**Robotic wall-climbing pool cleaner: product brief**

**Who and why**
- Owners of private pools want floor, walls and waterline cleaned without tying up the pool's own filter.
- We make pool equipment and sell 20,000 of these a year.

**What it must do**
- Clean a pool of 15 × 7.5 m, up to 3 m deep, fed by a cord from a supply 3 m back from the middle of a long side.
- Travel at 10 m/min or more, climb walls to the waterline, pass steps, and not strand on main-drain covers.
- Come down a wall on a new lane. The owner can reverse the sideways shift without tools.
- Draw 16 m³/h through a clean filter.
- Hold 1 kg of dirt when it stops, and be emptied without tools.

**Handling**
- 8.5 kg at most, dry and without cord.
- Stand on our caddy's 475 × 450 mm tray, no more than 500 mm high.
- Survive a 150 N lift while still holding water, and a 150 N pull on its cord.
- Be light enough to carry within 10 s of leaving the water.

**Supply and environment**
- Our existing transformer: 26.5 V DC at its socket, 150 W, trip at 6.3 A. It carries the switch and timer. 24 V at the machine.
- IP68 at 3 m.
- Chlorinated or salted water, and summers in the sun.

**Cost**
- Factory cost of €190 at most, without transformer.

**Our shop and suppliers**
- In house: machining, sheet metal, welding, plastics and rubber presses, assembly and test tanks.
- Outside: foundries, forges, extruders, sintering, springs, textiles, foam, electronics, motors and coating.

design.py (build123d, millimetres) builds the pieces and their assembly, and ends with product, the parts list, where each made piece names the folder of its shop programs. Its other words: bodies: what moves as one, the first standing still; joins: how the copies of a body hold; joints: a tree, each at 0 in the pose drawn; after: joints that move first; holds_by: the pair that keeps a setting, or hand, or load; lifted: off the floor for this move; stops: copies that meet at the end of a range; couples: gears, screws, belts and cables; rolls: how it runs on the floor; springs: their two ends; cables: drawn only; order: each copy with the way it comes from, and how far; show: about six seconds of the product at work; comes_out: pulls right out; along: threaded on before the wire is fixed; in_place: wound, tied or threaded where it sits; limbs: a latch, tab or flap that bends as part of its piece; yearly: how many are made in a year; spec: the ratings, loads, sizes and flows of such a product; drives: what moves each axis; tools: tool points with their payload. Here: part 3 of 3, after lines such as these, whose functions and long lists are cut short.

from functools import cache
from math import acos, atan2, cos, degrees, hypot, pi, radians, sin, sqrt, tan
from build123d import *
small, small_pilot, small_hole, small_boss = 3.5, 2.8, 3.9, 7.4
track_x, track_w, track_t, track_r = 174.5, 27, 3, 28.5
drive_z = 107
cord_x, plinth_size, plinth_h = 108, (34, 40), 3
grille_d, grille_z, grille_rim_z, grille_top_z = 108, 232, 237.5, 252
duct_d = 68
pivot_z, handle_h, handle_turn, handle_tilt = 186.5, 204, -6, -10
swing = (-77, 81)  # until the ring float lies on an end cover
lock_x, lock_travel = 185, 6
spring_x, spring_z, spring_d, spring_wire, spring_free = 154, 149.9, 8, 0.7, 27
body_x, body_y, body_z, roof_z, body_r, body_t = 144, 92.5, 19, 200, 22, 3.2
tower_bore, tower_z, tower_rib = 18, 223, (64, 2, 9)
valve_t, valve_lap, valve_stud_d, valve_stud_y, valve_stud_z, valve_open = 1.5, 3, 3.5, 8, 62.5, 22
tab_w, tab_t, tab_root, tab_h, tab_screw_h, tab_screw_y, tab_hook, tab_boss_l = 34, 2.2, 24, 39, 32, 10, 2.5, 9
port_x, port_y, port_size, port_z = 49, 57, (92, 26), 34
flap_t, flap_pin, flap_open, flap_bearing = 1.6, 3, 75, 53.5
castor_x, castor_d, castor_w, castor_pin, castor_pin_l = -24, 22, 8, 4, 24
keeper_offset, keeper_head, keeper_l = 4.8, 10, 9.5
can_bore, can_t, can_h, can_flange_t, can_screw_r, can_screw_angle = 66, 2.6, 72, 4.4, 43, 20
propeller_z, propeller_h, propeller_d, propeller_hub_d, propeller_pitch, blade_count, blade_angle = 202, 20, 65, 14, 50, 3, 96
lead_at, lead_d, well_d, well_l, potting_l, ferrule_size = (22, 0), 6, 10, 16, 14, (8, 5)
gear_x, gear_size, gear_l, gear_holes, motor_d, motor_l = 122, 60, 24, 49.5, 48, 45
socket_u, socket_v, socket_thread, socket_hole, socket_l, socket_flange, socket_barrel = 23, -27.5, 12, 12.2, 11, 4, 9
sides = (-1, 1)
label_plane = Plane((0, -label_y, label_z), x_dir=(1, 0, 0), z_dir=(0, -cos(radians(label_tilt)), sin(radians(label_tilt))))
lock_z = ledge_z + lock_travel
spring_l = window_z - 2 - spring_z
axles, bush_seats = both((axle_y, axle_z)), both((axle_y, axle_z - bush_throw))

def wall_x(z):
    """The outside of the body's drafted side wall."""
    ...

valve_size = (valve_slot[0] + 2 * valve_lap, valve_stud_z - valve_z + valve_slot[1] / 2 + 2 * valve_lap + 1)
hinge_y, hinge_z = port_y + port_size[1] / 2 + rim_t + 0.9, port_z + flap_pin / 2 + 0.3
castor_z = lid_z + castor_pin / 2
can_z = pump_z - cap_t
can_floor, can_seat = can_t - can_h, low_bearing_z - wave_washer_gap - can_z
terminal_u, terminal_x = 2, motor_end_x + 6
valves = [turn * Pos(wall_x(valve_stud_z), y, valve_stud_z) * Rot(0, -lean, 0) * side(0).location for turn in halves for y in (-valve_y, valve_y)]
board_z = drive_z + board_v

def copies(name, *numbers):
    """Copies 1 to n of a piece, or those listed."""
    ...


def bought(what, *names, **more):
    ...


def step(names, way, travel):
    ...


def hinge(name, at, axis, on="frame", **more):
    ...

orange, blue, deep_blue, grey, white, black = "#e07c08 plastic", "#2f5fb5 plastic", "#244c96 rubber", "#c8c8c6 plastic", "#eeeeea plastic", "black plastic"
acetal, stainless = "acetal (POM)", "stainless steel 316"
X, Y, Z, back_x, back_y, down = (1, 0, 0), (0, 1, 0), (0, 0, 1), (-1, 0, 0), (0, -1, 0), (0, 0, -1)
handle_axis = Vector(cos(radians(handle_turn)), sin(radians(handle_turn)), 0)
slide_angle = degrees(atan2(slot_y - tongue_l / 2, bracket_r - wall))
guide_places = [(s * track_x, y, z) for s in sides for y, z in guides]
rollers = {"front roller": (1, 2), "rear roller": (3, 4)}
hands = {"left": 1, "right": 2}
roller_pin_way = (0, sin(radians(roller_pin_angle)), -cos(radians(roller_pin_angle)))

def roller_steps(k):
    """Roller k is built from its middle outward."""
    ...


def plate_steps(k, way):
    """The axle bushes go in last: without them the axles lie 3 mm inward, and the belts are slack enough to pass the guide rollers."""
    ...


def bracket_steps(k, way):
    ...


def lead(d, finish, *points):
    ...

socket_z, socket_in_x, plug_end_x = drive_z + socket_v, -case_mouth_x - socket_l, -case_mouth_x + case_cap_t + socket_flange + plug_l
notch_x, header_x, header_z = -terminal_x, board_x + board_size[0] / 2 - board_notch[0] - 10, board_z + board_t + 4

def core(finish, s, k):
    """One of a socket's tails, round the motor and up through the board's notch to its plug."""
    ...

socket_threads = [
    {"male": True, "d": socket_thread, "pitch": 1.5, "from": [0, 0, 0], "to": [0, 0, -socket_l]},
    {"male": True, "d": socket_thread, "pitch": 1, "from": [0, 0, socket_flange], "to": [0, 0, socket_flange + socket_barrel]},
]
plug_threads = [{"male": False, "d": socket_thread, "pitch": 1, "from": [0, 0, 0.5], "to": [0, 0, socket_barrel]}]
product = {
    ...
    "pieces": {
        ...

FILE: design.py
        **bought("planetary gear motor 24 V 20 W, 60 mm flange, gearbox 60:1, 66 rpm, 1.5 N m", "Motor output", finish="steel", material="steel", grams=9),
        **bought("frameless brushless motor 65 x 30, 24 V 90 W, 2800 rpm", "Stator", finish="copper", material="steel", grams=700),
        **bought("frameless brushless motor 65 x 30, 24 V 90 W, 2800 rpm", "Rotor", finish="steel", material="steel", grams=200),
        **bought("BEARING 608", "Outer ring", "Inner ring"),
        **bought("duplex shaft seal 8 x 19 x 7, NBR, two stainless springs, greased between its lips", "Lip seal", finish="black rubber", material="rubber NBR", grams=3),
        **bought("wave washer for a 608 bearing, 21.4 x 17.4, 2.5 high when free, 25 N at 1.5", "Wave washer", finish="steel", material="stainless spring steel 301", grams=0.3, flexible=True),
        **bought("ORING 70x2.5", "Cap ring", material="rubber NBR"),
        **bought("ORING 12x1.5", "Socket ring", material="rubber NBR"),
        **bought("O-ring 102 x 2.5, NBR", "Case ring", finish="black rubber", material="rubber NBR", grams=2),
        **bought("flexible epoxy potting resin, which bonds to the lead's polyurethane jacket", "Potting", finish=black, material="epoxy", grams=0.7),
        **bought("crimp ferrule 8 x 5 for a 6 mm cable", "Lead ferrule", finish="brass", material="brass C260", grams=0.9),
        **bought("self-adhesive thermal gap pad 44 x 3, 3 W/m K", "Heat pad", finish="grey rubber", material="silicone", grams=12),
        **bought("timing belt AT5 x 420, 8 wide, polyurethane with aramid cords", "Belt", finish="#d08a1e rubber", material="TPU", grams=10),
        **bought("M12 panel socket with tails, 2 pins, keyed, IP68, 24 V 12 A", "Cord socket", finish=black, material="PA6", grams=8, threads=socket_threads),
        **bought("M12 panel socket with tails, 3 pins, keyed, IP68, 24 V 12 A", "Pump socket", finish=black, material="PA6", grams=9, threads=socket_threads),
        **bought("M12 plug with coupling nut, 2 pins, IP68, moulded on the cord's tail", "Cord plug", finish="blue plastic", material="PA6", grams=9, threads=plug_threads),
        **bought("M12 plug with coupling nut, 3 pins, IP68, moulded on the pump's lead", "Pump plug", finish=black, material="PA6", grams=9, threads=plug_threads),
        **bought("ISO4035 M12x1.5", "Socket nut", finish=black, material="PA6"),
        **bought("floating cord 18.3 m, 2 x 1.5 mm2, with a moulded-on flange and boot", "Cord anchor", finish=orange, material="PA6", grams=9),
        **bought("capped push-on clip for a grooved 6 mm shaft, stainless", "Pin cap", finish="stainless steel", material="stainless spring steel 301", grams=0.7, flexible=True),
        **bought("slotted spring pin ISO 8752 4 x 70, A4", "Roller pin", finish="stainless steel", material=stainless, grams=4, flexible=True),
        **bought("elastic hem tape, 1 thick, with a 5 mm cord along its edge, chlorine-proof", "Bag elastic", finish="white rubber", material="rubber", grams=32),
        **bought("ISO2338 4x24", "Castor pin", finish="stainless steel", material=stainless),
        **bought("TAPPING 3.5x13", "End screw", "Side screw", "Screen screw", "Tab screw", "Upper post screw", "Mount screw", "Cap screw", finish="stainless steel", material=stainless),
        **bought("TAPPING 3.5x16", "Grille screw", "Pump screw", "Can screw", "Anchor screw", finish="stainless steel", material=stainless),
        **bought("TAPPING 3.5x38", "Gearbox screw", finish="stainless steel", material=stainless),
        **bought("TAPPING 4.8x16", "Bracket screw", finish="stainless steel", material=stainless),
        **bought("washer-head screw for plastics 3.5 x 9.5, A4", "Flap screw", "Castor screw", "Float screw", finish="stainless steel", material=stainless, grams=1.4, threads=[{"male": True, "d": small, "pitch": -1.5, "from": [0, 0, 0], "to": [0, 0, -keeper_l]}]),
        **bought("penny washer 4.3 x 20 x 1, A4", "Float washer", finish="stainless steel", material=stainless, grams=2.4),
        **bought("bonded sealing washer M5, stainless and NBR", "Fill washer", finish="black rubber", material="rubber NBR", grams=0.3),
        # The three kinds of machine screw go in with thread locker.
        **bought("ISO7045 M5x8", "Fill plug", finish="stainless steel", material=stainless),
        **bought("ISO7045 M3x10", "Propeller screw", finish="stainless steel", material=stainless),
        **bought("ISO4026 M4x5", "Grub screw", finish="stainless steel", material=stainless),
    },
    "bodies": {
        "frame": ["Body-1"],
        "drive": ["Motor output-1", "Drive shaft-1", "Grub screw-1", "Inner ring-3", *copies("Drive pulley", 2)],
        **{name: [f"Wheel tube-{b // 2}", *copies("Wheel pulley", *range(2 * a - 1, 2 * b + 1)), *(c for piece in ("Brush", "Tube end", "Roller pin", "Outer flange", "Axle clip") for c in copies(piece, a, b))] for name, (a, b) in rollers.items()},
        **{f"guide {k}": [f"Guide roller-{k}"] for k in range(1, 9)},
        "propeller": ["Pump shaft-1", "Rotor-1", "Propeller-1", "Propeller screw-1", *copies("Inner ring", 2)],
        "handle slide": [*copies("Pivot shoe", 2), *copies("Pivot pin", 2), *copies("Pin cap", 2)],
        "handle": ["Left arm-1", "Right arm-1", "Handle tube-1", "Ring float-1"],
        **{f"{hand} lock": [f"Handle lock-{k}"] for hand, k in hands.items()},
        "lid": ["Lid-1", "Lid float-1", "Bag mantle-1", "Bag elastic-1", *copies("Bag end", 2), *copies("Bag wire", 2), *copies("Castor pin", 2), *copies("Flap screw", 4), *copies("Castor screw", 4), *copies("Float washer", 2), *copies("Float screw", 2)],
        **{f"flap {k}": [f"Flap-{k}"] for k in (1, 2)},
        **{f"castor {k}": [f"Castor-{k}"] for k in (1, 2)},
    },
    "joins": [
        ["Label-1", "End cover-1", "glue"],
        *[[c, "Body-1", "press"] for c in (*copies("Trim float", 2), "Motor float-1")],
        *[[c, "Body-1", "snap"] for c in copies("Drain flap", 4)],
        *[[f"Pulley bush-{k}", f"Side plate-{k}", "snap"] for k in (1, 2)],
        *[[f"Roller pin-{k}", f"Tube end-{k}", "press"] for k in range(1, 5)],
        *[[f"Axle clip-{k}", f"Tube end-{k}", "snap"] for k in range(1, 5)],
        ["Inner ring-3", "Drive shaft-1", "press"],
        ["Lip seal-1", "Drive case-1", "press"],
        ["Heat pad-1", "Gear motor-1", "glue"],
        ["Lip seal-2", "Motor cap-1", "press"],
        ["Outer ring-2", "Motor cap-1", "glue"],  # with retaining compound
        *[[c, "Pump shaft-1", "press"] for c in ("Rotor-1", *copies("Inner ring", 2))],
        ["Stator-1", "Motor can-1", "glue"],
        *[["Potting-1", c, "glue"] for c in ("Motor can-1", "Lead ferrule-1")],
        *[[f"Pin cap-{k}", f"Pivot pin-{k}", "snap"] for k in (1, 2)],
        *[[arm, "Handle tube-1", "glue"] for arm in ("Left arm-1", "Right arm-1")],
        ["Ring float-1", "Handle tube-1", "press"],
        *[[c, "Lid-1", "press"] for c in copies("Bag wire", 2)],  # the legs are sprung in their sockets
        *[[c, "Bag mantle-1", "sew"] for c in (*copies("Bag end", 2), "Bag elastic-1")],
        ["Bag elastic-1", "Lid-1", "snap"],
    ],
    "joints": [
        hinge("drive", (-track_x, 0, drive_z), X),
        *[hinge(name, (0, y, z), X) for name, (y, z) in zip(rollers, axles)],
        *[hinge(f"guide {k + 1}", at, X) for k, at in enumerate(guide_places)],
        hinge("propeller", (0, 0, propeller_z), Z),  # counterclockwise from above: its left-hand blades lift the water, and their drag tightens its screw
        *[{"name": f"{hand} lock", "type": "slide", "on": "frame", "moves": f"{hand} lock", "at": [s * spring_x, 0, lock_z], "axis": list(Z), "range": [-lock_travel, 0]} for hand, s in zip(hands, sides)],
        # Each shoe slides in its own slot; together they turn the handle about the middle of the machine
        hinge("handle slide", (0, 0, pivot_z), Z, range=[-slide_angle - handle_turn, slide_angle - handle_turn], after={f"{hand} lock": -lock_travel for hand in hands}, holds_by=["Handle lock-1", "Pivot shoe-1"]),
        hinge("handle", (0, 0, pivot_z), handle_axis, on="handle slide", range=[a - handle_tilt for a in swing], holds_by="posed"),
        {"name": "lid", "type": "slide", "on": "frame", "moves": "lid", "at": [0, 0, body_z], "axis": list(down), "range": [0, 180], "comes_out": True, "lifted": True, "after": {f"{hand} tab": 7 for hand in hands}, "holds_by": ["left tab", "Lid-1"]},
        *[hinge(f"flap {k}", (s * port_x, s * hinge_y, hinge_z), (-s, 0, 0), on="lid", range=[0, flap_open], holds_by="load") for k, s in zip((1, 2), sides)],
        *[hinge(f"castor {k}", (s * castor_x, s * port_y, castor_z), X, on="lid") for k, s in zip((1, 2), sides)],
    ],
    "limbs": [
        *[{"name": f"{hand} tab", "of": f"Lock tab-{k}", "box": [[-5, -tab_w, -15], [5, tab_w, tab_root]], "at": [s * (wall_x(body_z + tab_root) + 1.4), 0, body_z + tab_root], "axis": [0, -s, 0], "range": [0, 7]} for (hand, k), s in zip(hands.items(), sides)],
        *[{"name": f"drain {k + 1}", "of": f"Drain flap-{k + 1}", "box": [[-valve_size[0], -valve_size[1], -1], [valve_size[0], -valve_lap, 3]], "at": list((at * Pos(0, -valve_lap, valve_t / 2)).position), "axis": [0, 1 if k < 2 else -1, 0], "range": [0, valve_open]} for k, at in enumerate(valves)],
    ],
    "stops": [
        *[{"joint": "handle", "at": a - handle_tilt, "between": ["Ring float-1", cover]} for a, cover in zip(swing, copies("End cover", 2, 1))],
        *[{"joint": "handle slide", "at": s * slide_angle - handle_turn, "between": ["Pivot shoe-1", "Bracket-1"]} for s in sides],
        *[{"joint": f"{hand} lock", "at": at, "between": [f"Handle lock-{k}", f"Bracket-{k}"]} for hand, k in hands.items() for at in (-lock_travel, 0)],
        *[{"joint": f"flap {k}", "at": at, "between": [f"Flap-{k}", "Lid-1"]} for k in (1, 2) for at in (0, flap_open)],
    ],
    "couples": [
        {"follows": "front roller", "drive": "drive", "between": ["Wheel pulley-1", "Drive pulley-1"], "belt": "Belt-1"},
        {"follows": "rear roller", "drive": "drive", "between": ["Wheel pulley-6", "Drive pulley-2"], "belt": "Belt-2"},
        # The stretched tracks turn the guide rollers by friction; the two upper ones on the drive side also guide the belts.
        *[{"follows": f"guide {k}", "drive": "front roller", "between": [f"Guide roller-{k}", f"Wheel pulley-{1 if k < 5 else 3}"], "belt": f"Track-{1 if k < 5 else 2}"} for k in range(1, 9)],
    ],
    "rolls": {"along": list(back_y), "wheels": [[name, *copies("Brush", *pair)] for name, pair in rollers.items()], "driven_by": "front roller"},
    "springs": [{"copy": f"Lock spring-{k}", "from": ["frame", [s * spring_x, 0, spring_z]], "to": [f"{hand} lock", [s * spring_x, 0, spring_z + spring_l]]} for (hand, k), s in zip(hands.items(), sides)],
    "drives": [
        {"joint": "drive", "by": ["Gear motor-1", "Motor output-1"], "rated": 1.5, "peak": 2.2, "speed": 396},
        {"joint": "propeller", "by": ["Stator-1", "Rotor-1"], "rated": 0.25, "peak": 0.5, "speed": 16800},
    ],
    "tools": [{"on": "Lid-1", "at": [0, 0, body_z], "payload_kg": 1}],
    # Supply: 24 V DC at the machine from the poolside transformer (150 W, with switch, 6.3 A overload trip and timer; left out), by the floating cord, its 2 x 1.5 mm2 tail,
    #   the keyed cord plug and socket, and the board's J1. The transformer gives 26.5 V at its socket, which covers the cord's drop.
    #   Its switch is the stop: it cuts both drives.
    #   The machine draws 4.7 A, and 5.5 A at most. On the board a diode clips surges, and an 8 A fuse opens on a short circuit only.
    # Logic: 5 V, 20 mA from the board's regulator for the controller and the thermistor, which stops both drives at 70 C;
    #   3.3 V, 1 mA for the accelerometer, which tells floor, slope and wall, and which end climbs.
    # Pump: three half bridges, commutated by back EMF; J2, the pump socket and plug, and a 3 x 1 mm2 lead, potted into the can. It takes 3.8 A.
    #   A shunt and the controller's comparator cut each pulse at 7 A, which is 2.5 A from the supply when it starts or is jammed;
    #   the controller holds the mean under 4.2 A, and stops the pump when it is jammed or runs dry.
    # Traction: 0.9 A, limited to 1.3 A; an H-bridge with a shunt that senses a stall; J3 and two 0.33 mm2 (AWG 22) leads. No brakes and no encoders.
    "cables": [
        lead(lead_d, "blue rubber", ((cord_x, 0, tower_z - 16), down), ((cord_x, 10, socket_z + 50), down), ((cord_x - 45, socket_u, socket_z), back_x), ((plug_end_x, socket_u, socket_z), back_x)),
        # The pump's lead has a loop, so that its plug reaches the socket from below.
        lead(lead_d, "black rubber", ((*lead_at, can_z + can_floor), down), ((*lead_at, can_z - can_h - well_l), down), ((44, 4, 64), X), ((80, 12, 66), X), ((100, -6, 72), back_y), ((80, -socket_u, socket_z), back_x), ((plug_end_x, -socket_u, socket_z), back_x)),
        *[core(finish, 1, k) for finish, k in (("red plastic", -0.5), ("black plastic", 0.5))],
        *[core(finish, -1, k) for finish, k in (("yellow plastic", -1), ("green plastic", 0), ("blue plastic", 1))],
        *[lead(1.6, finish, ((notch_x, s * terminal_u, drive_z + motor_d / 2 + 3), Z), ((notch_x, s * terminal_u, board_z - 2), Z), ((header_x, s * terminal_u, header_z), back_x)) for finish, s in zip(("red plastic", "black plastic"), sides)],
    ],
    "order": [
        # Each shaft goes through its seal under a thin fitting sleeve, which covers its flats.
        {"group": "drive unit", "steps": [
            {"put": ["Drive case-1"]},
            step("Lip seal-1", X, 110),
            {"group": "drive shaft", "steps": [{"put": ["Drive shaft-1"]}, step(["Outer ring-3", "Inner ring-3"], back_x, 65)]},
            {"group": "gear motor", "steps": [{"put": ["Gear motor-1", "Motor output-1"]}, step("@drive shaft", back_x, 20), step("Grub screw-1", down, 8)]},
            step("@gear motor", X, 155),
            step(copies("Gearbox screw", 4), X, 90),
            step("Heat pad-1", X, 10),
            step("Board-1", X, 90),
            step("Case ring-1", X, 10),
            {"group": "case cap", "steps": [{"put": ["Case cap-1"]}, step(copies("Socket ring", 2), X, 5), step(["Cord socket-1", "Pump socket-1"], X, 15), step(copies("Socket nut", 2), back_x, 12)]},
            step("@case cap", X, 15),  # the sockets' tails are plugged into the board first
            step(copies("Cap screw", 4), X, 16),
        ]},
        {"group": "pump", "steps": [
            {"put": ["Motor can-1"]},
            step("Lead ferrule-1", Z, 90),
            {"put": ["Potting-1"], "in_place": "poured"},
            step("Stator-1", Z, 70),
            {"group": "rotor", "steps": [{"put": ["Pump shaft-1"]}, step("Rotor-1", down, 45), step(["Outer ring-1", "Inner ring-1"], down, 10), step(["Outer ring-2", "Inner ring-2"], Z, 52)]},
            step(["Wave washer-1", "Cap ring-1"], Z, 72),
            step("@rotor", Z, 70),
            step("Motor cap-1", Z, 62),
            step(copies("Can screw", 4), Z, 18),
            step("Lip seal-2", Z, 42),
            # The shut can takes 75 cm3 of oil through its plug; the 20 cm3 of air that stay let it warm by 30 K with 0.25 bar. The oil isn't drawn
            step("Fill washer-1", down, 15),
            step("Fill plug-1", down, 22),
        ]},
        {"put": ["Body-1"]},
        step("Motor float-1", down, 185),
        {"put": ["@drive unit"], "path": [[66, 0, 0], [0, 0, -160]]},
        step(copies("Mount screw", 4), back_x, 30),
        {"put": ["@pump"], "path": [[0, 0, -6], [25, 0, 0], [0, 0, -205]]},
        step(copies("Pump screw", 4), down, 175),
        {"put": ["Pump plug-1"], "path": [[10, 0, 0], [0, 0, -75]]},
        step("Propeller-1", Z, 35),
        step("Propeller screw-1", Z, 25),
        step("Top panel-1", Z, 45),
        step("Grille-1", Z, 12),
        step(copies("Grille screw", 4), Z, 25),
        step("Cord anchor-1", Z, 30),  # its tail and plug go down the tower first
        step(copies("Anchor screw", 4), Z, 25),
        {"put": ["Cord plug-1"], "path": [[10, 0, 0], [0, 0, -75]]},
        step("Screen-1", down, 185),
        step(copies("Screen screw", 4), down, 195),
        *[s for k, way in ((1, back_x), (2, X)) for s in (step(f"Lock tab-{k}", way, 20), step(copies("Tab screw", 2 * k - 1, 2 * k), way, 18), step(copies("Drain flap", 2 * k - 1, 2 * k), way, 25))],
        *plate_steps(2, X),
        *[s for k in (1, 2) for s in ({"group": f"roller {k}", "steps": roller_steps(k)}, step(f"@roller {k}", back_x, 420))],
        step("Drive pulley-1", back_x, 45),
        step("Drive pulley-2", back_x, 30),
        *[{"put": [c], "in_place": "wound"} for c in copies("Belt", 2)],  # endless: looped slack over the pulleys
        *plate_steps(1, back_x),
        step(copies("Axle clip", 4), [-v for v in roller_pin_way], 20),
        *[{"put": [c], "in_place": "wound"} for c in copies("Track", 2)],  # endless: stretched over the side plate
        step("Trim float-1", back_y, 30),
        step("Trim float-2", Y, 30),
        *[s for k, way in ((1, back_y), (2, Y)) for s in (step(f"End cover-{k}", way, 60), step(copies("End screw", *range(3 * k - 2, 3 * k + 1)), way, 90))],
        step("Label-1", label_plane.z_dir, 10),
        *[s for k, way in ((1, back_x), (2, X)) for s in (step(f"Side cover-{k}", way, 45), step(copies("Side screw", 2 * k - 1, 2 * k), way, 28), *bracket_steps(k, way))],
        step("Left arm-1", -handle_axis, 45),
        {"group": "grip", "steps": [{"put": ["Handle tube-1"]}, step("Ring float-1", handle_axis, 105)]},
        step("@grip", handle_axis, 30),
        step("Right arm-1", handle_axis, 45),

        step("Pin cap-1", -handle_axis, 8),
        step("Pin cap-2", handle_axis, 8),
        {"group": "lid", "steps": [
            {"put": ["Lid-1"]},
            step(copies("Flap", 2), Z, 15),
            step(copies("Flap screw", 4), Z, 15),
            *[s for k in (1, 2) for s in ({"group": f"castor {k}", "steps": [{"put": [f"Castor pin-{k}"]}, step(f"Castor-{k}", X, 20)]}, step(f"@castor {k}", down, 16))],
            step(copies("Castor screw", 4), down, 14),
            step("Lid float-1", Z, 25),
            step(copies("Float washer", 2), Z, 15),
            step(copies("Float screw", 2), Z, 15),
            step(copies("Bag wire", 2), Z, 25),
            {"group": "bag", "steps": [{"put": ["Bag mantle-1"]}, step("Bag end-1", back_x, 5), step("Bag end-2", X, 5), step("Bag elastic-1", down, 20)]},
            step("@bag", Z, 165),
        ]},
        step("@lid", down, 180),
    ],
    "show": [
        {"move": {"propeller": 1440, "flap 1": 60, "flap 2": 60}, "seconds": 1},
        {"move": {"drive": 500, "propeller": 4320, "handle": -45}, "seconds": 2, "steady": True},
        {"move": {"drive": 0, "propeller": 7200, "handle": 60}, "seconds": 2, "steady": True},
        {"move": {"flap 1": 0, "flap 2": 0, "handle": 0, "left lock": -lock_travel, "right lock": -lock_travel}, "seconds": 0.7},
        {"move": {"handle slide": -2 * handle_turn}, "seconds": 0.6},
        {"move": {"left lock": 0, "right lock": 0}, "seconds": 0.3},
    ],
    "spec": {
        "grams": 7700, "size": [None, 406, 440], "volts": 24, "watts": 115, "ip": 68,
        "loads": [{"on": "Handle tube-1", "newtons": 150, "way": list(Z)}, {"on": "Cord anchor-1", "newtons": 150, "way": [0, 1, 1]}],  # lifted before it has drained; hauled by its cord
        "flows": [{"of": "water", "bar": 0.05, "in": [port_x, port_y, body_z], "out": [0, duct_d / 4, grille_z - 3], "open": {"flap 1": flap_open, "flap 2": flap_open}, "shut": {"flap 1": 0, "flap 2": 0}, "bore": 9}],
    },
}
